**Background**

We make LED lamps and light panels under contract. We need an automatic machine that picks surface-mount parts from tape feeders and places them on circuit boards. It will stand in lines that run two shifts with changing operators, where scraps of tape and dropped parts are normal. We expect to take 100 machines a year.

**Goals**

- Boards from 100 x 100 mm to 1,200 x 500 mm, 0.5 to 5 mm thick, up to 3 kg.
- Parts up to 10 g and 15 mm high, placed within ±0.05 mm.
- At least 8,000 parts an hour, with successive parts about 30 mm apart.
- At least 20 feeders, each able to serve the whole of the largest board.
- After a power cut, no pick-up tool may be left down on the board.

**Constraints**

- Boards enter from one neighbouring conveyor and leave to another, 900 mm above the floor. As IPC-SMEMA-9851 sets out, belts and clamps may use only the outer 5 mm of each side edge.
- At most 2.9 m along the line, 2.2 m across it with all controls, and 2,000 kg.
- Our feeders stand 24 mm apart. Each presents its part 105 mm beyond the face that it butts against.
- Supply: 380 V three-phase, at most 4 kW, and compressed air at 5 bar.
- Dropped parts and tape must not reach guides and drives.
- Hands must not reach moving parts while the machine runs, and opening a cover must stop it.

The designer's answer:

**How many tools for 8,000 an hour**

I split the cycle in two. Picking, passing a camera and crossing to the board and back take about 1.2 s. Each placement takes about 0.25 s: 0.15 s to step 30 mm and 0.1 s for the tool to go down and up. Six tools give 6 x 3,600 / (1.5 + 1.2) = 8,000 an hour, with nothing in hand. Twelve give 12 x 3,600 / (3.0 + 1.2) = 10,300. I take twelve, at the feeders' own 24 mm pitch, so that all can pick at once.

**Moving the board, not the bridge**

A bridge could travel over a still board, but it would carry its beam to every part. The beam's tube alone weighs 6,340 mm² x 1,550 mm x 7.85e-6 = 77 kg, and both its ends would need driving in step. I fix the bridge and run the conveyor on a table beneath it, which also shuttles boards through the machine. The price is length: 1,280 mm of conveyor plus 1,200 mm of travel comes to 2,550 mm over the covers, which fits.

The table's guides are two size 25 profile rails with four blocks. A 32 x 32 ball screw and a 1 kW servo drive it. With the inertia of screw and motor it acts like about 140 kg. A step at 5 m/s² takes 700 N for 0.155 s, so over a cycle the mean is 700 x √(12 x 0.155 / 4.2) = 466 N, against 540 N continuous. At 1 m/s the screw turns at 1,875 rpm. I estimate that its longest free span allows 1,990, which is close, so its maker must confirm it.

A similar screw for the head would add ½ x 10.2 x 0.016² x (2π / 0.032)² = 50 kg to a head of about 22 kg. The head therefore gets a linear motor of 200 N continuous and 600 N peak, which gives 27 m/s² and 2 m/s. Crossings and steps average about 175 N. Two size 20 rails guide it on the beam's front.

The beam is a 150 x 200 x 10 tube on two uprights 1,430 mm apart. The head sags it by 216 x 1,430³ / (48 x 210,000 x 3.4e7) = 0.002 mm. For the base, a mineral-cast block under the table's path would weigh 0.57 x 2.33 x 0.455 m x 2,400 = 1,450 kg before anything else is added. I weld 100 mm square tube under 30 mm plates instead. The seats for rails, screw and bridge are milled after welding, when the steel has finished moving.

**Twelve spindles 24 mm apart**

Each spindle has its own tubular linear motor, 22 mm wide, which leaves 2 mm between neighbours. The motors lie in 22.2 mm grooves and centre on their spindles before they are screwed down. The lift's top is 33.5 mm over the clamped board, so a 15 mm part passes over another with 3.5 mm to spare.

A return spring of 0.085 N/mm pushes up with 1.4 N at the top and 4.8 N at the bottom. The moving parts weigh 1.2 N. With 2 N from the sprung tip, the motor needs 4.8 - 1.2 + 2 = 5.6 N, against 9 N continuous.

For turning, a 42 mm stepper does not fit on a 24 mm pitch. Two steppers therefore each turn six spindles by one belt. A quarter turn in 0.1 s is 630 rad/s²; at about 2.5e-5 kg m² that is 0.016 N m, against 0.3. The cost is that parts with different angle corrections must go down one at a time.

Head plate, cheeks, spindle block and motor bar are 6061 plate and bar. They are aligned as a bare frame, reamed together for twelve dowels and kept as a set.

**Holding the board by its edges**

One conveyor rail is fixed. The other slides on two 16 mm rods, moved by two linked lead screws. Belts 3 mm wide carry the board. Dragging 3 kg at friction 0.2 takes 5.9 N x 15 mm = 0.09 N m, against 0.4.

A 40 mm air cylinder then lifts a ribbed steel frame, which pushes up two blades that press the board's edges against strips above. The fixed rail's strip also roofs the timing belts, and the moving rail's is the same piece. At 4 bar the cylinder gives about 470 N. The lifted weight takes about 270 N, which leaves 200 N of grip, or 80 N along the board at friction 0.2 on both faces. At the table's hardest braking a 3 kg board pulls with 34 N.

**Making a hundred a year**

At this volume I cut, bend, weld and machine nearly everything, without moulds; the lids' tracks are a sawn extrusion. Most covers are 1.5 mm DC01, laser-cut, bent and coated. Panels and pillars stand 2 mm off the welded base on shims, which take up its errors. Conveyor rails are laser-cut plate with their seats milled in one set-up. Motors, rails, screws, bearings, cameras, valves and drives are bought; the head's valve board and the feeders' backplanes are our own.

**Cables, building and service**

The drive for lifts and turns rides on the head, so fourteen motor leads stay there. Six cables and one air hose pass through the chain behind the beam, and four lines through the chain at the table. Motor and encoder leads end in keyed plugs.

The base is levelled first, then come the table axis, conveyor, feeder bank, bridge, head and covers. The head's carriage goes on while part of the beam is still bare of magnets, then rolls aside for the rest. For service the hood swings up 75° on gas springs, three lids slide, and two keyed doors open on the electrics.

**Check against the brief**

- Boards: width met, thickness missed at the thin end. The slot is 536 mm wide, and 6.5 mm is free between belt and strip. But at full width 0.5 mm FR4 sags by 5 x 1.8e-5 x 500⁴ / (32 x 22,000 x 0.5²) = 32 mm, onto the lowered support pins. Such boards need carriers, which the buyer has yet to accept. A 1,200 mm board at the stop overhangs the rails by 25 mm at its entry end, and its last 40 mm lie beyond the strips, so placing there is to be tested. A 100 mm board is a weak spot: my last roller stands 59 mm inside the slot, and the board tips over a gap above 50 mm. The neighbour's belts must reach in by about 10 mm. To be tested. A slot of 504 mm would leave their rails only 2 mm beside the board, so this one is 16 mm wider on each side. That gives them 18 mm; how thick they are must be checked.
- Parts: height met over a flat board, but thin at the slot. A 15 mm part on a 5 mm board passes 2 mm under its top edge. The 0.75% of bow that IPC allows is 3.75 mm over 500 mm, more than this or the 3.5 mm under the lift, so both must grow. In a slot of 504 mm it would hit the round corner within 8 mm of the board's fixed edge; at 536 mm that corner begins only beside the board. At 85 kPa the 3.5 mm nozzle mouth holds 0.8 N. A 10 g part drags sideways with 0.27 N at full acceleration, so the heaviest may need slower moves. To be tested.
- Accuracy: to be tested. The head has a linear scale, but the table relies on its motor's encoder. Warming by 5 K stretches 1,200 mm of screw by 0.07 mm, so the machine reads marks at both ends of the board.
- Rate: about 10,300 an hour by estimate, to be tested. Only the four left-hand nozzles reach the far strip on the widest boards, which costs time. Placing singly rules out several tens of thousands an hour.
- Feeders: met. There are 28 stations at 24 mm, with the pick line 105 mm beyond the butting face. Twenty-five serve the whole largest board; the last three do so only up to about 475, 450 and 425 mm width.
- Power cut: the springs exceed the weight by only 0.2 N at the top, and a held 10 g part takes 0.1 N of that. To be tested with seal friction; if tools stick, the springs must be stiffer.
- Handover: height met, as the feet set 880 to 920 mm. Belts, strips and blades keep within 5 mm. Support pins on magnets touch the board further in and must be set clear of its parts. The rollers end at 5 mm too: flanges that reached 6.5 mm in, just under the board, would catch parts on its underside. Further in, the idlers' bearings lie 8 mm under the board and the lowered stop pin 7 mm, so parts there must hang down by less than 7 mm.
- Size and mass: met, at 2,550 mm, 1,918 mm from the left door's hinge to the mouse tray, and an estimated 1,700 kg.
- Supply: met at continuous ratings, which add up to about 3.0 kW, or 3.5 kW at 85% efficiency. Short peaks with both axes at full force could exceed 4 kW, so the controller caps their joint power to keep the machine below that. What this costs in speed is to be tested. Air at 5 bar covers the clamp's 4 bar; whether twelve ejectors on one hose still draw 85 kPa has to be measured.
- Dirt: met for the head's rails and motor, at least 85 mm above the raised nozzle tips, for the table's rails and screw, which lie under pleated covers, and for the conveyor's timing belts, which would lie open but for the strip above them. What slips through the 3.5 mm between strip and cabinet falls past the belts. Missed for the rods and lead screws that set the conveyor's width, which lie open. They need fixed roofs that pass through slots in the moving rail, whose place has to be worked out. Folded sleeves don't fit: at full width only 6 mm is left behind that rail.
- Hands: missed. Hood, lids and the two keyed doors stop the machine. A key alone would let the doors open while it runs, so each has a safety sensor. The feeder mouth, 120 mm high above the locating plate, has no guard where stations are empty, and neither have the board slots, 92 mm high. The tape's way out under the feeders is 82 mm high, and an arm can reach up through it to the nozzles. Blanks, tunnels and a tape bin that closes this way, with a safety sensor, must be added. The blanks' form has to be worked out, as they must also close the way up behind the hood's edge. The 2.9 m limit leaves each tunnel 175 mm, but an arm reaches 850 mm through any slot over 20 mm high, and board and part alone take 20 mm. So I ask the buyer: may the tunnels run on over the neighbouring conveyors?
- Volume: 100 a year suits these processes.

**Hands and scraps still get in**

The model that follows still lacks the roofs over rods and lead screws, the blanks, the tunnels, the tape bin and the height for bowed boards. All of them must be in before its release.

design.py (build123d, millimetres) builds the pieces and their assembly, and ends with product, the parts list, where each made piece names the folder of its shop programs. Part 1 of 6:

FILE: design.py
"""SMT pick and place machine: twelve nozzles on a fixed bridge, over a conveyor table that travels front to back."""
import math
from collections import Counter
from functools import cache

from build123d import *

# The datum is the floor under the inner corner between front cabinet and body.

X, Y, Z = Vector(1, 0, 0), Vector(0, 1, 0), Vector(0, 0, 1)
CUT = Mode.SUBTRACT
BOTH = (-1, 1)

# Body, pillars and hoods
SHEET, BEND, SEAM = 1.5, 2, 2
EDGE_BREAK = 0.3  # large blanks that a hand meets are brushed on both faces after cutting, small pieces are tumbled
LEFT, RIGHT, DEPTH = -720, 930, 770
MID_X, MID_Y = (LEFT + RIGHT) / 2, DEPTH / 2
SKIRT, DECK, BROW, KNEE, EAVES, ROOF = 130, 585, 985, 1012, 1425, 1460
BULGE, RIDGE, EAVES_R = 25, 205, 40
BAY_RIGHT = 802
HOOD_X = (-510, 720)
WINDOW_X, WINDOW_Z, PANE, PANE_LAP = (-460, 670), (1072, 1355), 4, 15
CHEEK, BACKING_T = 5, 8
HINGE_Y, HINGE_R, HINGE_X = 250, 5, (MID_X - 350, MID_X + 350)
HOOD_SWING = 75
# Shut, the gas springs give 8 N m against the hood's 23; open, 45 against 24
STRUT_FOOT, STRUT_HEAD, STRUT_INSET, EYE = (200, 1390), (15, 1180), 20, 10
HOOD_SENSOR, HOOD_EARTH, LEDGE_EARTH = (3, 1035), (150, 1430), (760, 340)
HOOD_EDGE, HOOD_STOP_Z, HOOD_STOP_L, BUFFER_L = 36, 1125, 16, 10  # shut, the hood's cheeks press 44 N on two buffers
LAMP = (600, 20, 12)
HANDLE_POSTS, HANDLE_Z = 100, 1021
DOOR_Y, DOOR_Z, DOOR_KNUCKLE = (75, DEPTH - 75), (160, 520), 3
LATCH_Y = DOOR_Y[1] - 25
DOOR_SENSOR = (DOOR_Y[1] - 50, 260)  # beside the leg that stands behind the door's edge
ISOLATOR_X, ISOLATOR_Z, KEY_Z = 642, 378, 308
SWITCH_WELL, SWITCH_WELL_Z, WELL_DEPTH = (104, 144), 355, 36
TOWER_X, STOP_X, STOP_Y = 856, -645, 100
FAN_X, FAN_Z, FAN_HOLES = (250, 550), 342, 105
COVER_GAP, COVER_HOLE = 2, 6.6  # the covers stand off the welded base on shims, and their holes leave room to set them

# Cabinets over the table's path
CAB_W, CAB_LOW, CAB_NOSE, CAB_TOP, CAB_R = 576, 780, 890, 950, 45
CAB_X, CAB_EDGE = -CAB_W / 2, CAB_TOP - CAB_R
CHIN, CHIN_R, TAIL_R = 570, 70, 20
SLOT_X, SLOT_Z = (CAB_X - 268, CAB_X + 268), (810, 902)  # 18 beside the widest board for the neighbour's rails
VENT_Y, VENT_Z, VENT_L, VENT_W, VENT_PITCH, VENT_RISE, VENT_ROWS = (-606, -186), 290, 64, 6, 84, 20, 7
INLET_WELL, INLET_Z, PLUG_R = (100, 100), 284, 32
PLUG_AT = (CAB_X + 110, DEPTH + CAB_LOW + 70, PLUG_R)
BULKHEAD = 4
LID_MID = (SHEET - CAB_NOSE - CAB_R) / 2
LID_END = (CAB_NOSE - SHEET - CAB_R) / 2 - BULKHEAD
LID_W, LID_L, LID_T, LID_Z, LID_GRIP = 458, 400, 5, (933.5, 941), 345
LID_MAGNET, LID_SWITCH_Z, LID_SWITCH_T = (0, LID_END - 11), 924, 8.7
OPENING_W, OPENING_Y, OPENING_R = 430, (30, 378), 30
REAR_OPENING_Y, REAR_LID_L = (-850, -400), 500
GRIP_SPAN, GRIP_D = 110, 14

# Console
CONSOLE_AT, CONSOLE_W, CONSOLE_H, CONSOLE_D, CONSOLE_R = (894, -150, 1094), 304, 347, 40, 18
KEYS_L, KEYS_D, KEYS_TILT, KEYS_Y = 162, 20, 30, -80
SCREEN_Z, BUTTON_Z, BUTTON_X = 223, 54, (-48, 0, 48)
PICTURE, BEZEL, MONITOR_CASE, MONITOR_PLUGS = (246, 184), (254, 192), (260, 204), (-104, -60, 100)  # a 12.1 inch 4:3 panel
VESA = 100
ARM_X, ARM_Z, ARM_R, POST_T, BEZEL_T = (852, 922), (880, 934), 18, 20, 2
POST_Y = CONSOLE_AT[1] + CONSOLE_D + 2 * SHEET
MOUSE_AT, MOUSE_TRAY_T = (1105, -178, 1002), 6

# Welded base
TUBE, TUBE_WALL, DECK_T, PAD_T, VENT_D = 100, 10, 30, 25, 5.5
INSET = SHEET + COVER_GAP + TUBE / 2
LEG_X, LEG_Y = (-650, -INSET, 872 - INSET), (INSET, DEPTH - INSET)
CAB_LEG_X, CAB_LEG_Y = (INSET - CAB_W, -INSET), (INSET - COVER_GAP - CAB_LOW, DEPTH + CAB_LOW + COVER_GAP - INSET)
DECK_EDGE = SHEET + COVER_GAP + 1
SEAT, SEAT_RIM, TOOLING_D = 2, 5, 6.6  # screw bearings, bridge and feeder stand have seats in one plane, milled with the Y rails' after welding
SEATED = DECK - SEAT
LEG_L = DECK - DECK_T - SKIRT
RAIL_Z = (SKIRT + TUBE / 2, DECK - DECK_T - TUBE / 2)
PANEL_OFF, PILLAR_OFF = 23, 11.5
PANEL_Z = (RAIL_Z[0] - PANEL_OFF, RAIL_Z[1] + PANEL_OFF)
PANEL_X, CAB_SCREW_X, CAB_SCREW_Y = (64, 734), 41, -50
DRIVE_TRAY_X, PC_TRAY_X, TRAY_Y, TRAY_T = (10, 760), (-466, -110), (35, DEPTH - 35), 4
TRAY = SKIRT + TUBE + TRAY_T
FEET = [(x, y) for x in (-632, 798) for y in LEG_Y] + [(CAB_X + s * 217, y) for s in BOTH for y in CAB_LEG_Y]
PORT_D, BED_PORTS, DECK_PORTS = 60, [(CAB_X + 105, 1400), (CAB_X, MID_Y)], [(270, 632), (110, 270), (407, 300)]
RISER_X, TIE_BARS = RIGHT - 47, [(y, z) for y in (185, 515) for z in (680, 1080)]
MIDDLE_FEET = [(-70, y) for y in LEG_Y]

# Table axis
NOZZLE_Y, BOARD_L = 320, 1200
Y_RANGE = (MID_Y - BOARD_L / 2, MID_Y + BOARD_L / 2)
# Each shock absorber takes 100 J: the head brings 45 at 2 m/s, the table with its screw 70 at 1 m/s
OVERTRAVEL, STROKE, ABSORBER_D, ABSORBER_L, ABSORBER_PITCH = 5, 25, 25, 95, 1.5
RAIL_PITCH = 60
Y_RAIL_L, Y_RAIL_HOLES, Y_RAIL_X, Y_BLOCK_Y = 1640, 27, (CAB_X - 125, CAB_X + 125), (-140, 140)
Y_RAIL, BAR, Y_SEAT = (23, 22), 50, 632
SADDLE_Z, SADDLE_HALF, SADDLE_END, COVER_HALF = (672, 720), 200, 16, 190
NUT_CARRIER_Y, NUT_D, NUT_FLANGE_T = (30, 55), 58, 15
SCREW_D, Y_LEAD = 32, 32  # 1875 rpm at 1 m/s; its longest free span allows 1990
SCREW_Z, SCREW_HALF = 645, BOARD_L / 2 + SADDLE_HALF + OVERTRAVEL + STROKE
HOUSING_T, HOUSING_HALF, FOOT_T, FOOT_SCREW, FOOT_DOWEL, FOOT_L = 40, 85, 25, 18, 42, 55
BEARING_PAIR, CAP_BORE, FLOAT, NIP = 28, 40, 1.5, 0.2  # a ring that stands proud clamps the motor's pair; the far pair floats
SCREW_END, SERVO_SHAFT, KEY_L, KEYWAYS = 15, 19, 18, {15: (5, 3), 19: (6, 3.5)}  # DIN 6885: key's width, and depth in the shaft
Y_MOTOR_FACE, Y_BRACKET_T, CAP_T, BRACKET_T = MID_Y + SCREW_HALF + 119, 20, 6, 3
COVER_ENDS, COVER_FRAME_T = (MID_Y - 1115, MID_Y + 1115), 10
PLEATS, PLEAT_DEPTH = 54, 18  # each opens to 28
Y_CHAIN_X, Y_CHAIN_END, Y_CHAIN_BEND, Y_CHAIN, CHAIN_END_T = -32, 110, 640, (40, 25), 5

# Conveyor
TABLE, TABLE_HALF, RAIL_HALF, PLATE = 732, 595, 640, 12  # the rails clear the cabinets' ends with the shock absorbers home
LEAD_IN = (10, 3)
EDGE_X, BOARD_W, BOARD_RANGE = CAB_X + 250, 350, (100, 500)
MOVING_X, BRACKET_X = EDGE_X - BOARD_W, -556
BELT_TOP, BELT_W, RAIL_TOP, STRIP_T, EDGE_ZONE = 880, 3, 886.5, 2.5, 5  # IPC-SMEMA-9851 leaves the conveyor 5 of each edge
ROLLER_D, ROLLER_Y, HEX = 30, RAIL_HALF - 24, 8
ISLAND_AT, ISLAND, ISLAND_PITCH, UNDER_TABLE = (-105, -86), (40, 110, 30), 16, SADDLE_Z[1] - CHAIN_END_T - Y_CHAIN[1] / 2
TABLE_PORT, SADDLE_PORT_Y, SWITCH_PORT = (EDGE_X + 8, ISLAND_AT[1] - ISLAND_PITCH), -50, (BRACKET_X + 8, -56)
RAIL_ARCH, WEB_TOP, STOP_RING_T = 785, 790, 5
ROLLER_Z = BELT_TOP - 1 - ROLLER_D / 2
ROD_Y, ROD_Z, ROD_D, ROD_SEAT = 500, 815, 16, 4
LEAD_Y, LEAD_Z, LEAD, LEAD_D, LEAD_NUT_D, LEAD_NUT_HOLES = 545, 785, 3, 14, 20, 32
MOTOR_Y, BELT_X, TWIN_TRACK = 606, EDGE_X + PLATE + 5.5, 11  # the timing belts run outside the fixed rail, on overhung pulleys
WIDTH_MOTOR, BELT_MOTOR = (-MOTOR_Y, LEAD_Z), (MOTOR_Y, LEAD_Z)
LINK_IDLER, IDLER_ARM, ARM_SPACER = (-515, 794), 18, 11
LIFT_Z, LIFT_T, LIFT, PIN_D = 735, 15, 15, 12
LIFT_SIZE, LIFT_RIBS, LIFT_TOP = (BOARD_RANGE[1] - 4, 1040), (160, 320), LIFT_Z + LIFT_T + SHEET
BLADE_TOP = RAIL_TOP - 0.1 - LIFT
ROD_BUSH, PIN_BUSH = (28, 37, 37, 38), (21, 30, 32, 32)  # LMK16UU and LMK12UU: diameter, length, flange, bolt circle
GUIDES = [(CAB_X + s * 212, t * LIFT_RIBS[1]) for s in BOTH for t in BOTH]
BLADE_T, BLADE_LEG_Y, BLADE_PIN_Z, BLADE_GUIDE_L = 1.5, (LIFT_RIBS[0], 460), (795, 835), EDGE_ZONE + 0.1
BLADE_PINS = [(s * y, z) for s in BOTH for y in BLADE_LEG_Y for z in BLADE_PIN_Z]
STOPPER_Y, STOPPER_Z, SENSOR_Y = 538, 818, (-395, 0, 516)

# Bridge and head axis
HEAD_X, BEAM_MID, BEAM_L, BRIDGE_WALL = 270, 70, 1550, 10
X_MID, X_STROKE, FACE_L = 125, 1200, 1580  # all that the side walls leave to the head and its shock absorbers
X_RANGE = (X_MID - X_STROKE / 2 - HEAD_X, X_MID + X_STROKE / 2 - HEAD_X)
BEAM_Y, BEAM_Z, FACE_Y, X_SEAT, MAGNET_SEAT = (463, 613), (990, 1190), 438, 440, 450
UPRIGHT_X, UPRIGHT_Y, FLANGE_T = (BEAM_MID - 715, BEAM_MID + 715), sum(BEAM_Y) / 2, 20
X_RAIL_L, X_RAIL_HOLES, X_RAIL_Z, X_BLOCK_X = 1560, 26, (1015, 1165), (-105, 105)
MAGNET_Z, MAGNET_L, MAGNET_PLATES, SCALE_Z, SCALE_SEAT, SCALE_L = 1080, 288, 5, 1131, 439, 1300
STRIKER_W, STRIKER_Z, STOP_BLOCK, STOP_FOOT_T = 40, 1230, (30, 40), 13
X_SENSOR_X = (X_MID - 758, X_MID - 625, X_MID + 758)  # the outer two trip between range and shock absorber
X_CHAIN_Y, X_CHAIN_Z, X_CHAIN_BEND, X_CHAIN = 654, 1050, -170, (60, 50)
CHAIN_ARM_X, CHAIN_ARM_T, CHAIN_TRAY_X = -15, 6, (-570, 140)
LANES, TIERS, CLAMP_Y = (42, 57, 72, 87), (1316, 1334), 240  # where the chain's cables run forward to the head

# Head, from the middle of the nozzle row
NOZZLES, PITCH = 12, 24
SPINDLES = [(k - (NOZZLES - 1) / 2) * PITCH for k in range(NOZZLES)]
TIP, Z_RANGE = 895, (-15, 25)
HOLDER_Z, SHAFT_Z, SPRING_Z, SWIVEL_Z = (912, 928), (920, 1088), (1032, 1082), (1082, 1112)
HOLDER_D, SPIGOT_D, DETENT_Z, DETENT_BALL, O_RING, O_RING_GROOVE = 9, 4, 916, 2, (7, 1.5), 2.4
TIP_TRAVEL, TIP_SPRING_Z = 2, (9, 15)
FORK_T, FORK_PIN, FORK_PIN_END = 2, (4, 60), (3, 8)
SPLINE_D, SPRING_D, SPRING_WIRE, SPRING_COILS, SPRING_FREE = 5, 6.5, 0.5, 34, 92
HEAD_HALF, HEAD_SIDE, BACK_Y, BACK_Z = 150, 8, (75, 90), (965, 1355)
BLOCK_FRONT, BLOCK_Z, RETAINER_T, SPACER_BORE = -24, (965, 1010), 2, 18
PULLEY_Z, SHELF_Z = 1014, (1036, 1044)
TURN_X, TURN_Y, IDLER_Y, IDLER_D = (-3 * PITCH, 3 * PITCH), 52, 20, 13
IDLER_X = [x + s * PITCH for x in TURN_X for s in BOTH]
SNUB, SNUB_SPACER = (15, 46), 15  # an idler beside each motor keeps six of its teeth in the belt
STATOR_Z, STATOR_HALF, STATOR_W, STATOR_GROOVE = (1145, 1255), 14, 22, (22.2, 2)
BAR_Y = STATOR_HALF + 5
MANIFOLD_Y, MANIFOLD_Z = (-75, -35), (1100, 1125)
VALVE_Y, GALLERY_Z = sum(MANIFOLD_Y) / 2, sum(MANIFOLD_Z) / 2
CARRIER_Y, CARRIER_T, BOARD_Z, BOARD_T, BOARD_HOLE, STANDOFF = -45, 2, 1268, 1.6, 3.2, 10
HEAD_BOARD, HEAD_BOARD_HOLES = (296, 70), [(x, y) for x in (-143, 0, 143) for y in (-30, 30)]
RIBBON_X, SUPPLY_X, HEAD_DRIVE_Z = (-48, 48), (-120, 120), 1250
GUARD_X = (-5 * PITCH, 5 * PITCH)
BIG_PULLEY, SMALL_PULLEY = (30, 18.6), (20, 12.2)  # teeth and outside diameter at 2 mm pitch
NEMA_17, NEMA_PILOT = 31, 22
BELT_SETTING = 2.5  # holes this much over size let a motor slide to tension its belt
WASHER_T = 0.8

# Feeder bank
STATIONS, BANK_X, BANK_W, BANK_Y, BANK_Z = 28, 407, 706, (0, 235), (743, 759)
STATION_X = [BANK_X + (k - (STATIONS - 1) / 2) * PITCH for k in range(STATIONS)]
LOCATOR_Y, LOCATOR_TOP, SOCKET_Z, GROOVE, LUG_T, COMB_Y = 215, 865, 812, (3, 1), 8, 50
STAND_X, STAND_Y = (BANK_X - 333, BANK_X, BANK_X + 333), (40, 200)
BACKPLANE, BACKPLANE_HOLES = (166, 44), [(x, y) for x in (-60, 60) for y in (-17, 17)]
BACKPLANE_STATIONS = 7
BACKPLANE_X = STATION_X[BACKPLANE_STATIONS // 2::BACKPLANE_STATIONS]
CAMERA_X, REJECT_X, PEDESTAL_TOP, REJECT_Z, PEDESTAL_T = 26, 62, 760, 852, 6  # within every nozzle's reach
SHIELD_Y, PARTITION_X, PARTITION_TOP, CHUTE_TOP = 425, 2, 905, 835

# Frames that repeat or carry pieces
HERE = Location()
ENDS = [HERE, Pos(2 * CAB_X, DEPTH) * Rot(Z=180)]  # the two cabinets, and the two ends of the ball screw
SIDES = [HERE, Pos(2 * MID_X, DEPTH) * Rot(Z=180)]  # hood and rear cover, right and left wall
LIDS = [end * Pos(CAB_X, LID_MID, z) * Rot(Z=a) for end in ENDS for z, a in zip(LID_Z, (180, 0))][:3]
LID_BODIES = ["front lid", "rear lid", "rear window"]
HEAD = Pos(HEAD_X, NOZZLE_Y)
CONSOLE = Pos(*CONSOLE_AT)
KEYS = Rot(X=KEYS_TILT)

# Ball bearings: bore, outside of the inner ring, outside, width
BEARINGS = {623: (3, 5.2, 10, 4), 625: (5, 8.5, 16, 5), 626: (6, 10.2, 19, 6), 6800: (10, 12.9, 19, 5), 6801: (12, 14.9, 21, 5), 6802: (15, 17.9, 24, 5), 7204: (20, 28.6, 47, 14)}
TIGHT, SNUG = 0.011, 0.006  # interference of a pressed ring, and of one on a thin journal; these bearings have C3 play
PLUG, PLUG_PITCH = 8, 10  # how far a lead's keyed plug stands out of its socket

# Screws are of class 10.9 or 12.9, and have threadlocker on head and table.
# Metric screws: pitch, clearance hole, counterbore; head diameter, height and key size
THREAD = {3: (0.5, 3.4, 6.5), 4: (0.7, 4.5, 8.5), 5: (0.8, 5.5, 9.5), 6: (1, 6.6, 11), 8: (1.25, 9, 14.5), 10: (1.5, 11, 17.5), 12: (1.75, 13.5, 20)}
HEADS = {"Cap": {3: (5.5, 3, 2.5), 4: (7, 4, 3), 5: (8.5, 5, 4), 6: (10, 6, 5), 8: (13, 8, 6), 10: (16, 10, 8), 12: (18, 12, 10)},
         "Button": {3: (5.7, 1.65, 2), 4: (7.6, 2.2, 2.5), 5: (9.5, 2.75, 3), 6: (10.5, 3.3, 4)}}


# ---- Features that the pieces are built from

def about(middle, size):
    return middle - size / 2, middle + size / 2


def spaced(count, pitch, middle=0):
    return [middle + (k - (count - 1) / 2) * pitch for k in range(count)]


def square(a, b=None):
    return [(s * a / 2, t * (b or a) / 2) for s in BOTH for t in BOTH]


def facing(at, way, across=None):
    """The place at a point, with its z along way."""
    return Plane(origin=at, z_dir=way, x_dir=across or (Y if abs(Vector(way).X) > 0.9 else X)).location


def block(x, y, z, mode=Mode.ADD):
    with Locations((sum(x) / 2, sum(y) / 2, sum(z) / 2)):
        Box(abs(x[1] - x[0]), abs(y[1] - y[0]), abs(z[1] - z[0]), mode=mode)


def rods(d, axis, span, *centres, mode=Mode.ADD):
    """Cylinders along an axis; centres are the two other coordinates."""
    with BuildSketch(mode=Mode.PRIVATE) as circles:
        with Locations(*(centres or [(0, 0)])):
            Circle(d / 2)
    slab(circles.sketch, axis, span, mode)


def bores(d, axis, span, *centres):
    rods(d, axis, span, *centres, mode=CUT)


def slab(sketch, axis, span, mode=Mode.ADD):
    """A sketch extruded along an axis; it is drawn in the two other coordinates."""
    plane = Plane.YZ if axis == X else Plane.XZ if axis == Y else Plane.XY
    extrude(Pos(axis * span[0]) * (plane * sketch), span[1] - span[0], dir=axis, mode=mode)


def outline(*corners):
    """A polygon; a third number rounds that corner."""
    with BuildSketch(mode=Mode.PRIVATE) as shape:
        Polygon(*[c[:2] for c in corners], align=None)
        for u, v, radius in (c for c in corners if len(c) > 2):
            fillet(shape.vertices().sort_by_distance((u, v, 0))[0], radius)
    return shape.sketch


def panes(w, h, radius, *centres):
    """Rectangles with round corners, or slots."""
    with BuildSketch(mode=Mode.PRIVATE) as shape:
        with Locations(*(centres or [(0, 0)])):
            if 2 * radius >= min(w, h):
                SlotOverall(max(w, h), min(w, h), rotation=90 * (h > w))
            elif radius:
                RectangleRounded(w, h, radius)
            else:
                Rectangle(w, h)
    return shape.sketch


def pane(u, v, radius=0):
    return panes(abs(u[1] - u[0]), abs(v[1] - v[0]), radius, (sum(u) / 2, sum(v) / 2))


def hexagon(flats):
    with BuildSketch(mode=Mode.PRIVATE) as shape:
        RegularPolygon(flats / 2, 6, major_radius=False)
    return shape.sketch


def skins(path, t):
    """Both faces of sheet that lies to the left of a path; a third number is the inside radius of that bend."""
    points = [Vector(*p[:2]) for p in path]
    lefts = [Z.cross((b - a).normalized()) for a, b in zip(points, points[1:])]
    near, far = [], []
    for corner, point, a, b in zip(path, points, [lefts[0], *lefts], [*lefts, lefts[-1]]):
        other, turn = point + (a + b) * (t / (1 + a.dot(b))), a.cross(b).Z
        radius = corner[2] if len(corner) > 2 else max(BEND, t)
        near.append((point.X, point.Y, radius + t * (turn > 0))[:3 if abs(turn) > 1e-6 else 2])
        far.append((other.X, other.Y, radius + t * (turn < 0))[:3 if abs(turn) > 1e-6 else 2])
    return near, far


def folded(*path, t=SHEET):
    """The section of bent sheet."""
    near, far = skins(path, t)
    return outline(*near, *far[::-1])


def break_edges(piece, size, t=SHEET):
    """Breaks the cut edges of a sheet's outline, windows and vents on both faces; a size of 0 leaves them as cut."""
    if size:
        across = {edge for edge in piece.edges().filter_by(GeomType.LINE) if abs(edge.length - t) < 0.001}
        cut_faces = [face for face in piece.faces() if across.intersection(face.edges())]
        chamfer([edge for face in cut_faces for edge in face.edges() if edge not in across], size)


def turned(*corners, mode=Mode.ADD):
    """A section of (radius, z) revolved about z."""
    revolve(Plane.XZ * outline(*corners), Axis.Z, mode=mode)


def seat(d, depth, *mouths):
    """A bored seat with its lead-in."""
    with BuildPart(mode=Mode.PRIVATE) as room:
        turned((0, 0), (d / 2 + 0.3, 0), (d / 2, -0.3), (d / 2, -depth), (0, -depth))
    with Locations(*mouths):
        add(room.part, mode=CUT)


def pin_holes(d, depth, *mouths):
    """Blind holes that end in the drill's point."""
    with BuildPart(mode=Mode.PRIVATE) as room:
        turned((0, 0), (d / 2, 0), (d / 2, -depth), (0, -depth - 0.3 * d))
    with Locations(*mouths):
        add(room.part, mode=CUT)


def own(part):
    """A piece that is laid out from the machine's datum gets its own origin, under its middle."""
    box = part.bounding_box()
    origin = Vector(round(box.center().X), round(box.center().Y), round(box.min.Z, 1))
    return Pos(origin) * Part([Pos(-origin) * solid for solid in part.solids()])


class Screws:
    """A pattern of like screws. seats: under the heads, which face way; grip: what they clamp; frames: where the pattern stands; hole: a wider clearance."""
    patterns, used = [], Counter()

    def __init__(self, head, d, length, way, grip, seats, body="frame", frames=(HERE,), sunk=0, hole=None):
        self.head, self.d, self.length, self.way, self.grip, self.sunk, self.hole = head, d, length, way, grip, sunk, hole or THREAD[d][1]
        self.piece = f"{head} screw M{d}x{length}"
        self.seats = [facing(seat, way) for seat in seats]
        self.places = [frame * seat for frame in frames for seat in self.seats]
        self.ways = [(frame * self.seats[0]).z_axis.direction for frame in frames]
        self.copies = [f"{self.piece}-{Screws.used[self.piece] + k + 1}" for k in range(len(self.places))]
        self.bodies = [body] * len(frames) if isinstance(body, str) else body
        Screws.used[self.piece] += len(self.places)
        Screws.patterns.append(self)

    def of(self, frame):
        return self.copies[frame * len(self.seats):(frame + 1) * len(self.seats)]


def clear(*patterns, placed=False):
    """Clearance holes, counterbored where the heads are sunk; placed: in all of the patterns' frames."""
    for s in patterns:
        seats = s.places if placed else s.seats
        with Locations(*[place * Pos(Z=-s.grip / 2) for place in seats]):
            Cylinder(s.hole / 2, s.grip, mode=CUT)
        if s.sunk:
            with Locations(*[place * Pos(Z=s.sunk / 2) for place in seats]):
                Cylinder(THREAD[s.d][2] / 2, s.sunk, mode=CUT)


@cache
def tapped_hole(d, depth, blind):
    """A thread, and under a blind one the rest of its core hole."""
    pitch = THREAD[d][0]
    core, floor = (d - pitch) / 2, depth + 2 * pitch
    with BuildPart(mode=Mode.PRIVATE) as hole:
        turned((0, 0), (d / 2, 0), (d / 2, -depth), *([(core, -depth), (core, -floor), (0, -floor - 0.6 * core)] if blind else [(0, -depth)]))
    return hole.part


def tap(*patterns, through=0, placed=False):
    """Tapped holes: blind, or through a wall of that thickness."""
    for s in patterns:
        hole = tapped_hole(s.d, through or math.ceil(s.length - s.grip + 1.5 * THREAD[s.d][0]), not through)
        with Locations(*[place * Pos(Z=-s.grip) for place in (s.places if placed else s.seats)]):
            add(hole, mode=CUT)


# ---- Screw patterns

# Covers
def cover_screws(way, seats, frames=(HERE,), gap=COVER_GAP):
    return Screws("Button", 5, 12, way, SHEET + gap, seats, frames=frames, hole=COVER_HOLE)


FRONT_PANEL_SCREWS = cover_screws(-Y, [(x, 0, z) for x in PANEL_X for z in PANEL_Z])
REAR_PANEL_SCREWS = cover_screws(Y, [(x, DEPTH, z) for x in PANEL_X for z in PANEL_Z])
BEHIND = [HERE, Pos(0, DEPTH, sum(PANEL_Z)) * Rot(X=180)]
PILLAR_SCREWS = [cover_screws(-Y, [(x + PILLAR_OFF, 0, z) for z in PANEL_Z], BEHIND) for x in (LEG_X[2], LEG_X[0])]
CAB_END_SCREWS = cover_screws(-Y, [(CAB_X + s * CAB_SCREW_X, -CAB_LOW, z) for s in BOTH for z in PANEL_Z], ENDS, gap=0)
CAB_SIDE_SCREWS = [cover_screws(X * s, [(CAB_X + s * CAB_W / 2, CAB_SCREW_Y, PANEL_Z[0])], ENDS) for s in (1, -1)]
SHIMMED = [FRONT_PANEL_SCREWS, REAR_PANEL_SCREWS, *PILLAR_SCREWS, *CAB_SIDE_SCREWS]
NOSE_SCREWS = Screws("Button", 4, 6, -Y, SHEET, [(CAB_X + x, -CAB_NOSE, z) for x, z in ((-247, 936), (-83, 931), (83, 931), (247, 936))], frames=ENDS)
RIM_SCREWS = Screws("Button", 4, 6, -Z, SHEET, [(CAB_X + x, LID_MID + y, CAB_EDGE - SHEET) for x, y in square(CAB_W - 34, 2 * LID_END - 34)], frames=ENDS)
CORNER_SCREWS = Screws("Cap", 4, 12, -Y, BULKHEAD, [(CAB_X + s * x, -CAB_R - BULKHEAD, 921) for s in BOTH for x in (252, 268)])
GRIP_SCREWS = Screws("Button", 4, 16, -Z, LID_T, [(s * GRIP_SPAN / 2, LID_GRIP, 0) for s in BOTH], LID_BODIES, LIDS)
BULKHEADS = [HERE, Pos(2 * CAB_X, 2 * LID_MID) * Rot(Z=180)]
LID_ENDS = [*BULKHEADS, ENDS[1]]
LID_SWITCH_SCREWS = Screws("Cap", 3, 12, Y, LID_SWITCH_T, [(CAB_X + s * 12, LID_MID - LID_END + LID_SWITCH_T, LID_SWITCH_Z) for s in BOTH], frames=LID_ENDS)
ROOF_SCREWS = Screws("Button", 5, 8, Z, SHEET, [(MID_X + x, MID_Y + y, ROOF) for x, y in square(HOOD_X[1] - HOOD_X[0] - 30, 160)])
HINGE_ROOF_SCREWS = Screws("Button", 5, 10, Z, 3 + SHEET, [(x + s * 25, HINGE_Y + 17, ROOF + 3) for x in HINGE_X for s in BOTH])
HINGE_HOOD_SCREWS = Screws("Button", 5, 10, Z, 3 + SHEET, [(x + s * 25, HINGE_Y - 17, ROOF + 3) for x in HINGE_X for s in BOTH], "hood")
REAR_TOP_SCREWS = Screws("Button", 5, 8, Z, SHEET, [(x, HINGE_Y - 17, ROOF) for x in spaced(4, 340, MID_X)], frames=SIDES[1:])
REAR_FACE_SCREWS = Screws("Button", 4, 6, -Y, SHEET, [(x, -BULGE, 1035) for x in (HOOD_X[0] + 20, HOOD_X[1] - 20)], frames=SIDES[1:])
LAMP_AT, LAMP_HOLES = facing((MID_X, HINGE_Y + 17, ROOF - SHEET - CHEEK), -Z), [(s * (LAMP[0] / 2 - 15), 0) for s in BOTH]
LAMP_SCREWS = Screws("Button", 4, 16, Z, LAMP[2], [(*hole, LAMP[2]) for hole in LAMP_HOLES], frames=[LAMP_AT])
HANDLE_SCREWS = Screws("Button", 5, 10, Y, SHEET, [(MID_X + s * HANDLE_POSTS, SHEET - BULGE, HANDLE_Z) for s in BOTH], ["hood", "frame"], SIDES)
STRUT_X = [(HOOD_X[0] + STRUT_INSET, X), (HOOD_X[1] - STRUT_INSET, -X)]
HOOD_PIVOT, PILLAR_PIVOT = STRUT_INSET - CHEEK + EYE / 2, STRUT_INSET + SEAM + EYE / 2
STRUT_HEAD_SCREWS = [Screws("Button", 5, 25, way, HOOD_PIVOT, [Vector(x, *STRUT_HEAD) + way * EYE / 2], "hood") for x, way in STRUT_X]
STRUT_FOOT_SCREWS = [Screws("Button", 5, 35, way, PILLAR_PIVOT, [Vector(x, *STRUT_FOOT) + way * EYE / 2]) for x, way in STRUT_X]
LATCHES = [side * facing((RIGHT, LATCH_Y, sum(DOOR_Z) / 2), X) for side in SIDES]
CAM_SCREWS = Screws("Button", 4, 8, -Z, 3, [(0, 0, -15.5)], ["right latch", "left latch"], LATCHES)
ISOLATOR_HOLES = square(48)
ISOLATOR_SCREWS = Screws("Button", 4, 16, -Y, 4 + SHEET, [(ISOLATOR_X + x, WELL_DEPTH - 4, ISOLATOR_Z + z) for x, z in ISOLATOR_HOLES])
FAN_SCREWS = Screws("Button", 4, 12, Y, SHEET, [(fan + x, DEPTH, FAN_Z + z) for fan in FAN_X for x, z in square(FAN_HOLES)])

# Console
ARM_MID = sum(ARM_X) / 2
ARM_SCREWS = Screws("Cap", 8, 25, Y, SHEET + BACKING_T, [(ARM_MID + x, SHEET + BACKING_T, sum(ARM_Z) / 2 + z) for x, z in square(40, 28)])
POST_SCREWS = Screws("Cap", 8, 60, -Z, ARM_Z[1] - ARM_Z[0] - 9, [(ARM_MID + s * 18, POST_Y + POST_T / 2, ARM_Z[0] + 9) for s in BOTH], sunk=9)
VESA_SCREWS = Screws("Cap", 4, 30, Y, POST_T + SHEET, [(CONSOLE_AT[0] + x, POST_Y + POST_T, CONSOLE_AT[2] + SCREEN_Z + z) for x, z in square(VESA)])
KEYBOARD_HOLES = [(s * 100, 0) for s in BOTH]
KEYBOARD_SCREWS = Screws("Button", 4, 8, -Z, SHEET, [(x, KEYS_Y, -KEYS_D - 2 * SHEET) for x, _ in KEYBOARD_HOLES], frames=[CONSOLE * KEYS])
MOUSE_TRAY_SCREWS = Screws("Button", 6, 20, -Y, MOUSE_TRAY_T, [(ARM_MID + s * 18, POST_Y - MOUSE_TRAY_T, MOUSE_AT[2] + 22) for s in BOTH])

# Table axis
Y_RAILS = [facing((x, MID_Y, Y_SEAT), Z, Y) for x in Y_RAIL_X]
Y_RAIL_SCREWS = Screws("Cap", 6, 25, Z, 13, [(x, 0, 13) for x in spaced(Y_RAIL_HOLES, RAIL_PITCH)], frames=Y_RAILS, sunk=9)
SADDLES = [Pos(x, 0, SADDLE_Z[0]) for x in Y_RAIL_X]
SADDLE_H = SADDLE_Z[1] - SADDLE_Z[0]
Y_BLOCK_SCREWS = Screws("Cap", 6, 45, Z, 38, [(x, at + y, 38) for at in Y_BLOCK_Y for x, y in square(35)], "table", SADDLES, sunk=SADDLE_H - 38)
SADDLE_END_SCREWS = [Screws("Cap", 6, 20, Y * s, SADDLE_END - 7, [(0, s * (SADDLE_HALF - 7), z) for z in (12, 36)], "table", SADDLES, sunk=7) for s in BOTH]
TABLE_SCREWS = Screws("Cap", 8, 25, Z, PLATE, [(0, s * 75, SADDLE_H + PLATE) for s in BOTH], "table", SADDLES)
NUT_CARRIER_SCREWS = [Screws("Cap", 8, 65, X * s, 50, [(s * 25, sum(NUT_CARRIER_Y) / 2, z) for z in (13, 36)], "table", [side]) for s, side in zip(BOTH, SADDLES)]
NUT_HOLES = square(64, 37)
BALL_NUT_SCREWS = Screws("Cap", 8, 30, Y, NUT_FLANGE_T, [(CAB_X + x, NUT_CARRIER_Y[1] + NUT_FLANGE_T, SCREW_Z + z) for x, z in NUT_HOLES], "table")
HOUSING_Y, Y_BRACKET_Y = (MID_Y + SCREW_HALF, MID_Y + SCREW_HALF + HOUSING_T), (Y_MOTOR_FACE - Y_BRACKET_T, Y_MOTOR_FACE)
HOUSING_DOWELS, Y_BRACKET_DOWELS = ([(CAB_X + s * (HOUSING_HALF + FOOT_DOWEL), sum(span) / 2) for s in BOTH] for span in (HOUSING_Y, Y_BRACKET_Y))
BED_DOWELS = [*HOUSING_DOWELS, *[(x, DEPTH - y) for x, y in HOUSING_DOWELS], *Y_BRACKET_DOWELS]
HOUSING_SCREWS = Screws("Cap", 12, 45, Z, FOOT_T, [(CAB_X + s * (HOUSING_HALF + FOOT_SCREW), sum(HOUSING_Y) / 2, SEATED + FOOT_T) for s in BOTH], frames=ENDS)
CAPS = [Pos(0, NIP), ENDS[1]]
CAP_SCREWS = Screws("Cap", 5, 16, Y, CAP_T, [(CAB_X + x, HOUSING_Y[1] + CAP_T, SCREW_Z + z) for x, z in square(48)], frames=CAPS)
Y_BRACKET_SCREWS = Screws("Cap", 8, 40, Z, FOOT_T, [(CAB_X + s * (HOUSING_HALF + FOOT_SCREW), sum(Y_BRACKET_Y) / 2, SEATED + FOOT_T) for s in BOTH])
SERVO_HOLES = square(90 / math.sqrt(2))  # bolt circle 90
Y_MOTOR_SCREWS = Screws("Cap", 6, 20, Y, 8, [(CAB_X + x, Y_MOTOR_FACE + 8, SCREW_Z + z) for x, z in SERVO_HOLES])
COUPLING_GUARD = Pos(CAB_X, (HOUSING_Y[1] + Y_BRACKET_Y[0]) / 2, SEATED)
COUPLING_GUARD_SCREWS = Screws("Cap", 6, 12, Z, SHEET, [(s * 104, 0, SHEET) for s in BOTH], frames=[COUPLING_GUARD])
SWITCH_HOLES, SWITCH_T, SWITCH_TAIL = [(0, 0), (0, 11)], 10, 17
Y_SWITCHES = [end * Pos(CAB_X + 52, Y_RANGE[1] + SADDLE_HALF + 8, DECK) * Rot(Z=90) for end in ENDS]  # the saddle trips them between range and shock absorber
Y_SWITCH_SCREWS = Screws("Button", 3, 16, Z, SWITCH_T, [(*hole, SWITCH_T) for hole in SWITCH_HOLES], frames=Y_SWITCHES)
ANCHORS = [Pos(CAB_X, y, DECK) * Rot(Z=a) for y, a in zip(COVER_ENDS, (180, 0))]
ANCHOR_SCREWS = Screws("Cap", 6, 12, Z, BRACKET_T, [(s * 120, 22, BRACKET_T) for s in BOTH], frames=ANCHORS)
COVER_HOLES = [(s * (COVER_HALF - 12), 75) for s in BOTH]
COVER_ANCHOR_SCREWS = Screws("Cap", 4, 12, Y, BRACKET_T, [(x, BRACKET_T, z) for x, z in COVER_HOLES], frames=ANCHORS)
COVER_SADDLE_SCREWS = [Screws("Cap", 4, 25, Y * -s, SADDLE_END, [(CAB_X + x, s * (SADDLE_HALF - SADDLE_END), DECK + z) for x, z in COVER_HOLES], "table") for s in BOTH]
Y_CHAIN_FOOT_SCREWS = Screws("Cap", 4, 12, Z, CHAIN_END_T, [(Y_CHAIN_X + s * 15, Y_CHAIN_END + MID_Y - 12, DECK + CHAIN_END_T) for s in BOTH])
Y_END_HOLES, X_END_HOLES = [(s * 12, 15) for s in BOTH], [(12, s * 25) for s in BOTH]
Y_CHAIN_HEAD_SCREWS = Screws("Cap", 4, 12, Z, 7.5, [(Y_CHAIN_X + v, Y_CHAIN_END - u, TABLE - 4.5) for u, v in Y_END_HOLES], "table", sunk=4.5)

# Conveyor: each rail's frame has x from the board's edge outward
EDGES, RAIL_BODIES = [Pos(EDGE_X, 0), Pos(MOVING_X, 0) * Rot(Z=180)], ["table", "moving rail"]
FIXED_RAIL_SCREWS = Screws("Cap", 5, 16, -Z, 6, [(EDGE_X + PLATE / 2, y, TABLE - 6) for y in (-575, -410, -30, 30, 410, 575)], "table", sunk=6)
BRACKET_SCREWS = Screws("Cap", 5, 16, -Z, 6, [(BRACKET_X - PLATE / 2, y, TABLE - 6) for y in spaced(9, 144)], "table", sunk=6)
WIDTH_SWITCH = facing((BRACKET_X, -20, 777), X, Z)  # the moving rail passes over it at its widest
WIDTH_SWITCH_SCREWS = Screws("Button", 3, 16, Z, SWITCH_T, [(*hole, SWITCH_T) for hole in SWITCH_HOLES], "table", [WIDTH_SWITCH])
ROD_SCREWS = [Screws("Button", 6, 16, X * s, PLATE - ROD_SEAT, [(x + s * PLATE, t * ROD_Y, ROD_Z) for t in BOTH], "table") for x, s in ((EDGE_X, 1), (BRACKET_X, -1))]
STRIP_SCREWS = Screws("Button", 4, 10, Z, STRIP_T, [(PLATE / 2, y, RAIL_TOP + STRIP_T) for y in spaced(6, 240)], RAIL_BODIES, EDGES)
LEDGE_SCREWS = Screws("Button", 3, 16, X, PLATE + WASHER_T, [(PLATE + WASHER_T, y, BELT_TOP - 7) for y in spaced(5, 290)], RAIL_BODIES, EDGES)
BLADE_SCREWS = Screws("Button", 4, 16, -X, BLADE_GUIDE_L + 1, [(-BLADE_GUIDE_L - 1, *pin) for pin in BLADE_PINS], RAIL_BODIES, EDGES)
IDLER_SCREWS = [Screws("Button", 5, 16, X * s, 6, [(x + s * 6, -ROLLER_Y, ROLLER_Z)], body) for x, s, body in zip((EDGE_X, MOVING_X), BOTH, RAIL_BODIES)]
LEAD_NUT_SCREWS = Screws("Cap", 4, 16, X, 6, [(MOVING_X + 6, s * LEAD_Y + t * LEAD_NUT_HOLES / 2, LEAD_Z) for s in BOTH for t in BOTH], "moving rail")
ROD_BUSHES, PIN_BUSHES = [facing((MOVING_X, s * ROD_Y, ROD_Z), X) for s in BOTH], [facing((x, y, TABLE - PLATE), -Z) for x, y in GUIDES]
ROD_BUSH_SCREWS = Screws("Cap", 4, 16, Z, 6, [(*hole, 6) for hole in square(ROD_BUSH[3] / math.sqrt(2))], "moving rail", ROD_BUSHES)
PIN_BUSH_SCREWS = Screws("Cap", 4, 16, Z, 6, [(*hole, 6) for hole in square(PIN_BUSH[3] / math.sqrt(2))], "table", PIN_BUSHES)
TENSIONER = facing((EDGE_X + PLATE, *LINK_IDLER), X)
IDLER_ARM_SCREW = Screws("Button", 5, 12, Z, BRACKET_T, [(IDLER_ARM, 0, BRACKET_T)], "table", [TENSIONER])
LINK_IDLER_SCREW = Screws("Cap", 3, 20, Z, ARM_SPACER + 4, [(0, 0, BRACKET_T + ARM_SPACER + 4)], "table", [TENSIONER])
MOUNTS = [facing((EDGE_X, y, z), X, -Z) for y, z in (WIDTH_MOTOR, BELT_MOTOR)]
CONVEYOR_MOTOR_SCREWS = Screws("Cap", 3, 16, Z, PLATE + WASHER_T, [(x, y, PLATE + WASHER_T) for x, y in square(NEMA_17)], "table", MOUNTS, hole=3 + BELT_SETTING)
CYLINDER_SCREWS = Screws("Cap", 5, 16, Z, 6, [(CAB_X + x, y, TABLE - 6) for x, y in square(40)], "table", sunk=6)
PISTON_SCREW = Screws("Cap", 8, 30, Z, LIFT_TOP - LIFT_Z, [(CAB_X, 0, LIFT_TOP)], "lift plate")
GUIDE_SCREWS = Screws("Button", 5, 25, Z, LIFT_TOP - LIFT_Z, [(x, y, LIFT_TOP) for x, y in GUIDES], "lift plate")
STOPPER_SCREWS = Screws("Cap", 4, 40, -X, 32, [(EDGE_X - 32, STOPPER_Y + s * 9, STOPPER_Z + s * 15) for s in BOTH], "table")
BOARD_SENSOR_SCREWS = Screws("Cap", 3, 30, -X, 22, [(EDGE_X - 22, y, 815 + s * 8) for y in SENSOR_Y for s in BOTH], "table")
ISLAND_PLACE, ISLAND_HOLES = Pos(*ISLAND_AT, TABLE - PLATE), [(0, s * (ISLAND[1] / 2 + 8)) for s in BOTH]
ISLAND_SCREWS = Screws("Button", 4, 10, -Z, 2, [(*hole, -2) for hole in ISLAND_HOLES], "table", [ISLAND_PLACE])

# Bridge
FLANGE, FLANGE_HOLES, DOWELS = (125, 240), square(80, 196), [(0, s * 98) for s in BOTH]
UPRIGHT_SEAT = [size + 2 * SEAT_RIM for size in FLANGE]
FOOT_BOLTS = Screws("Cap", 12, 45, Z, FLANGE_T, [(at + x, UPRIGHT_Y + y, SEATED + FLANGE_T) for at in UPRIGHT_X for x, y in FLANGE_HOLES])
BEAM_BOLTS = Screws("Cap", 12, 35, -Z, FLANGE_T, [(at + x, UPRIGHT_Y + y, BEAM_Z[0] - 2 * FLANGE_T) for at in UPRIGHT_X for x, y in FLANGE_HOLES])
X_RAILS = [facing((X_MID, X_SEAT, z), -Y) for z in X_RAIL_Z]
X_RAIL_SCREWS = Screws("Cap", 5, 16, Z, 9, [(x, 0, 9) for x in spaced(X_RAIL_HOLES, RAIL_PITCH)], frames=X_RAILS, sunk=8.5)
MAGNETS = [facing((x, MAGNET_SEAT, MAGNET_Z), -Y) for x in spaced(MAGNET_PLATES, MAGNET_L, X_MID)]
MAGNET_SCREWS = Screws("Cap", 4, 12, Z, 5, [(x, s * 32, 5) for x in spaced(6, MAGNET_L / 6) for s in BOTH], frames=MAGNETS, sunk=5)
X_STOPS = [facing((HEAD_X + end + s * (STRIKER_W / 2 + OVERTRAVEL + STROKE), BEAM_Y[0] - STOP_BLOCK[1] / 2, BEAM_Z[1]), Z, X * s) for end, s in zip(X_RANGE, BOTH)]
X_STOP_SCREWS = [Screws("Cap", 8, 25, Z, STOP_FOOT_T, [(x, s * 9, STOP_FOOT_T) for x in (48, 68)], frames=[stop]) for s, stop in zip(BOTH, X_STOPS)]
X_SWITCHES = [Pos(x, 445, BEAM_Z[1]) for x in X_SENSOR_X]
X_SENSOR_SCREWS = Screws("Cap", 3, 16, Z, SWITCH_T, [(*hole, SWITCH_T) for hole in SWITCH_HOLES], frames=X_SWITCHES)
CHAIN_TRAY_SCREWS = Screws("Button", 6, 12, Y, TRAY_T, [(x, BEAM_Y[1] + TRAY_T, X_CHAIN_Z + 60) for x in spaced(3, 300, sum(CHAIN_TRAY_X) / 2)])
X_CHAIN_FOOT_SCREWS = Screws("Cap", 4, 10, Z, CHAIN_END_T, [(X_MID + CHAIN_ARM_X + 12, X_CHAIN_Y + s * 25, X_CHAIN_Z + CHAIN_END_T) for s in BOTH])


# Head
def head_screws(head, d, length, way, grip, seats, sunk=0):
    return Screws(head, d, length, way, grip, seats, "head", [HEAD], sunk)


def side_screws(d, length, *seats):
    return [head_screws("Cap", d, length, X * s, HEAD_SIDE, [(s * (HEAD_HALF + HEAD_SIDE), y, z) for y, z in seats]) for s in BOTH]


X_BLOCK_SCREWS = head_screws("Cap", 5, 14, -Y, 9, [(at + x, BACK_Y[0] + 6, rail + z) for at in X_BLOCK_X for rail in X_RAIL_Z for x, z in square(36, 32)], 6)
STRIKER_SCREWS = head_screws("Cap", 8, 20, -Y, 6.5, [(s * 10, BACK_Y[0] + 8.5, STRIKER_Z) for s in BOTH], 8.5)
COIL_HOLES = [(x, s * 20) for x in spaced(3, 60) for s in BOTH]
COIL_SCREWS = head_screws("Cap", 5, 16, -Y, 9.5, [(x, BACK_Y[0] + 5.5, MAGNET_Z + z) for x, z in COIL_HOLES], 5.5)
READER_SCREWS = head_screws("Cap", 3, 16, -Y, 11, [(s * 12, BACK_Y[0] + 4, SCALE_Z) for s in BOTH], 4)
LIFT_DRIVE_SCREWS = head_screws("Cap", 5, 12, -Y, 2, [(s * 128, BACK_Y[0] - 2, HEAD_DRIVE_Z) for s in BOTH])
CHAIN_ARM_SCREWS = head_screws("Cap", 5, 16, Z, CHAIN_ARM_T, [(s * 25, sum(BACK_Y) / 2, BACK_Z[1] + CHAIN_ARM_T) for s in BOTH])
CLAMP_HOLES = [(LANES[0] - 12, CLAMP_Y), (LANES[-1] + 12, CLAMP_Y)]
CABLE_CLAMP_SCREWS = head_screws("Cap", 4, 16, Z, CHAIN_ARM_T, [(*hole, BACK_Z[1] + CHAIN_ARM_T) for hole in CLAMP_HOLES])
X_CHAIN_HEAD_SCREWS = head_screws("Cap", 4, 10, Z, CHAIN_ARM_T, [(CHAIN_ARM_X + x, X_CHAIN_Y - NOZZLE_Y + y, BACK_Z[1] + CHAIN_ARM_T) for x, y in X_END_HOLES])
SIDE_BACK_SCREWS = side_screws(5, 16, *[(sum(BACK_Y) / 2, z) for z in (980, 1120, 1280)])
SIDE_BLOCK_SCREWS = side_screws(5, 16, (34, 987), (62, 987))
SIDE_SHELF_SCREWS = side_screws(3, 16, (34, sum(SHELF_Z) / 2), (62, sum(SHELF_Z) / 2))
SIDE_BAR_SCREWS = side_screws(5, 16, (BAR_Y, 1182), (BAR_Y, 1218))
# Dowels through the cheeks keep the lift motors over their spindles, and both square to the carriage.
# The bare frame is screwed together and aligned, each dowel's hole is drilled and reamed through both pieces, and the five stay a set
HEAD_DOWELS, SMALL_DOWEL = {"block": [(-16, 987), (48, 987)], "bar": [(BAR_Y, 1166), (BAR_Y, 1234)], "plate": [(sum(BACK_Y) / 2, z) for z in (1050, 1200)]}, (4, 16)
DOWEL_MOUTHS = {name: [facing((s * HEAD_HALF, *pin), X * s) for s in BOTH for pin in pins] for name, pins in HEAD_DOWELS.items()}
SIDE_MANIFOLD_SCREWS = side_screws(3, 16, (VALVE_Y - 15, 1105), (VALVE_Y + 15, 1105))
RETAINER_HOLES = [(x, s * 11.5) for x in spaced(3, 5 * PITCH) for s in BOTH]
RETAINER_SCREWS = [head_screws("Button", 3, 8, Z * s, RETAINER_T, [(x, y, z + s * RETAINER_T) for x, y in RETAINER_HOLES]) for z, s in zip(BLOCK_Z, BOTH)]
TURN_IDLER_SCREWS = head_screws("Cap", 3, 16, Z, 11, [(x, IDLER_Y, BLOCK_Z[1] + 11) for x in IDLER_X])
SNUB_SCREWS = head_screws("Cap", 3, 25, -Z, SNUB_SPACER + 4, [(x + SNUB[0], SNUB[1], SHELF_Z[0] - SNUB_SPACER - 4) for x in TURN_X])
TURN_MOTOR_SCREWS = head_screws("Cap", 3, 12, -Z, 8.8, [(at + x, TURN_Y + y, SHELF_Z[0] - WASHER_T) for at in TURN_X for x, y in square(NEMA_17)])
STATOR_HOLES = [(-7.5, 10), (7.5, 100)]
STATOR_SCREWS = head_screws("Cap", 3, 35, -Y, 2 * STATOR_HALF, [(at + x, -STATOR_HALF, STATOR_Z[0] + z) for at in SPINDLES for x, z in STATOR_HOLES])
VALVE_SCREWS = head_screws("Cap", 3, 10, Z, 5, [(x, VALVE_Y + s * 16, MANIFOLD_Z[1] + 5) for x in SPINDLES for s in BOTH])
GUARD_SCREWS = head_screws("Cap", 3, 8, -Y, 3, [(at + x, BLOCK_FRONT - 3, 981 + z) for at in GUARD_X for x, z in square(30, 18)])
EDGE_MID = HEAD_HALF + HEAD_SIDE / 2
HEAD_COVER_SCREWS = head_screws("Button", 3, 8, -Y, SHEET, [(s * EDGE_MID, MANIFOLD_Y[0] - SHEET, z) for s in BOTH for z in (1025, 1085)])
CARRIER_SCREWS = head_screws("Button", 3, 8, -Y, CARRIER_T, [(s * EDGE_MID, CARRIER_Y - CARRIER_T, BOARD_Z + t * 18) for s in BOTH for t in BOTH])
HEAD_BOARD_SCREWS = head_screws("Button", 3, 8, -Y, BOARD_T, [(x, CARRIER_Y - STANDOFF - BOARD_T, BOARD_Z + z) for x, z in HEAD_BOARD_HOLES])
MARK_CAMERA_SCREWS = head_screws("Cap", 5, 12, -X, 5, [(-HEAD_HALF - HEAD_SIDE - 5, s * 20, 1022) for s in BOTH])

# Feeder bank
STAND_FEET, STAND_FOOT_Z = [about(STAND_X[0] + 15, 60), about(BANK_X, 80), about(STAND_X[2] - 15, 60)], (SEATED, SEATED + 15)
STAND_SCREWS = Screws("Cap", 8, 30, Z, 15, [(x, y, STAND_FOOT_Z[1]) for x in (STAND_X[0] + 32, BANK_X - 28, BANK_X + 28, STAND_X[2] - 32) for y in spaced(2, 80, sum(STAND_Y) / 2)])
BANK_SCREWS = Screws("Cap", 8, 20, Z, 7, [(x, y, BANK_Z[0] + 7) for x in STAND_X for y in (65, 170)], sunk=9)
LOCATOR_SCREWS = Screws("Cap", 6, 25, -Z, 16, [(x, LOCATOR_Y + 11, BANK_Z[0]) for x in spaced(4, 8 * PITCH, BANK_X)])

COMB_SCREWS = Screws("Button", 4, 10, Z, BRACKET_T, [(x, y, BANK_Z[1] + BRACKET_T) for x in spaced(3, BANK_W / 2 - 8, BANK_X) for y in (100, 195)])
APRONS = [Pos(BANK_X + s * BANK_W / 4, BANK_Y[0], BANK_Z[0]) for s in BOTH]
APRON_SCREWS = Screws("Button", 4, 8, -Z, SHEET, [(s * 140, 16, -SHEET) for s in BOTH], frames=APRONS)
LUGS = [Pos(x, BANK_Y[0], sum(BANK_Z) / 2) for x in spaced(3, BANK_W / 2 - 20, BANK_X)]
LATCH_BAR_SCREWS = Screws("Cap", 5, 25, -Y, 14, [(0, -14, 0)], frames=LUGS)
BACKPLANES = [facing((x, BANK_Y[1] + 4 + BOARD_T, SOCKET_Z), -Y) for x in BACKPLANE_X]
BACKPLANE_SCREWS = Screws("Button", 3, 12, -Z, 4 + BOARD_T, [(x, y, 0) for x, y in BACKPLANE_HOLES], frames=BACKPLANES)
BACKPLANE_COVER_SCREWS = Screws("Button", 3, 8, Y, SHEET, [(x, BANK_Y[1] + SHEET, LOCATOR_TOP - 8) for x in spaced(4, 8 * PITCH, BANK_X)])
PEDESTALS = [Pos(x, NOZZLE_Y, DECK) for x in (CAMERA_X, REJECT_X)]
PEDESTAL_SCREWS = Screws("Cap", 6, 16, Z, PEDESTAL_T, [(s * 12, 62, PEDESTAL_T) for s in BOTH], frames=PEDESTALS[:1])
REJECT_STAND_SCREWS = Screws("Cap", 6, 16, Z, PEDESTAL_T, [(0, y, PEDESTAL_T) for y in (62, 80)], frames=PEDESTALS[1:])
CAMERA_SCREWS = Screws("Cap", 4, 8, Z, 3, [(s * 12, 0, PEDESTAL_TOP - DECK + 3) for s in BOTH], frames=PEDESTALS[:1])
REJECT_PINS = [(0, s * 15) for s in BOTH]
SHIELD_SCREWS = Screws("Cap", 6, 12, Z, BRACKET_T, [(x, SHIELD_Y + 20, DECK + BRACKET_T) for x in (60, 360, 660)])
PARTITION_FOOT_SCREWS = Screws("Cap", 6, 12, Z, BRACKET_T, [(20, y, DECK + BRACKET_T) for y in (30, 210)])
PARTITION_BACK_SCREWS = Screws("Button", 5, 8, -Y, BRACKET_T, [(20, SHIELD_Y - BRACKET_T, z) for z in (660, 870)])
CHUTE_SCREWS = Screws("Button", 5, 8, -Y, SHEET, [(x, SHIELD_Y - SHEET, CHUTE_TOP - 14) for x in spaced(3, 280, BANK_X)])

# Electrics and air on their trays: middle, length along x, width, height, and the places of their plugs
UNITS = {"Mains filter": (680, 380, 70, 160, 60, (-2, 2)), "Supply 24 V": (540, 380, 130, 160, 50, range(-6, 6)), "Supply 48 V": (400, 380, 125, 160, 60, (-4, 1, 4)),
         "Motion controller": (190, 380, 200, 160, 45, range(-9, 10)), "X drive": (660, 570, 70, 150, 170, (-3, -2, -1, 1, 2, 3)), "Y drive": (550, 570, 70, 150, 160, range(-3, 4)),
         "Stepper drive": (400, 570, 120, 150, 60, (-4, -3, -1, 1, 3, 4)), "Computer": (CAB_X, 490, 330, 300, 175, (3, 5, 7, 13, 15)), "Air unit": (CAB_X, 190, 220, 60, 170, ())}
UNIT_SCREWS = {name: Screws("Button", 4, 6, Z, 2, [(x, y + s * (w / 2 + 8), TRAY + 2) for s in BOTH]) for name, (x, y, _, w, *_) in UNITS.items()}
DIN_X, DIN_Y = (250, 600), 200
SWITCHGEAR = {"Breaker": ([550], 54, 80), "Contactor": ([440, 490], 45, 90), "Safety relay": ([394], 45, 110), "Terminal block": ([325], 90, 50)}  # places, width, height
EARTH_TABS = [*[side * facing((RIGHT - SHEET, DOOR_Y[0] + 75, 400), -X) for side in SIDES], facing((500, SHEET, 300), Y)]  # on the doors and the front panel
EARTHS = [*[Pos(x, MID_Y, SKIRT + TUBE) for x in LEG_X], *[tab * Pos(Z=CHEEK) for tab in EARTH_TABS], facing((*LEDGE_EARTH, ROOF - SHEET - CHEEK), -Z), facing((HOOD_X[1] - CHEEK, *HOOD_EARTH), -X)]
EARTH_LUG_T = 1.7
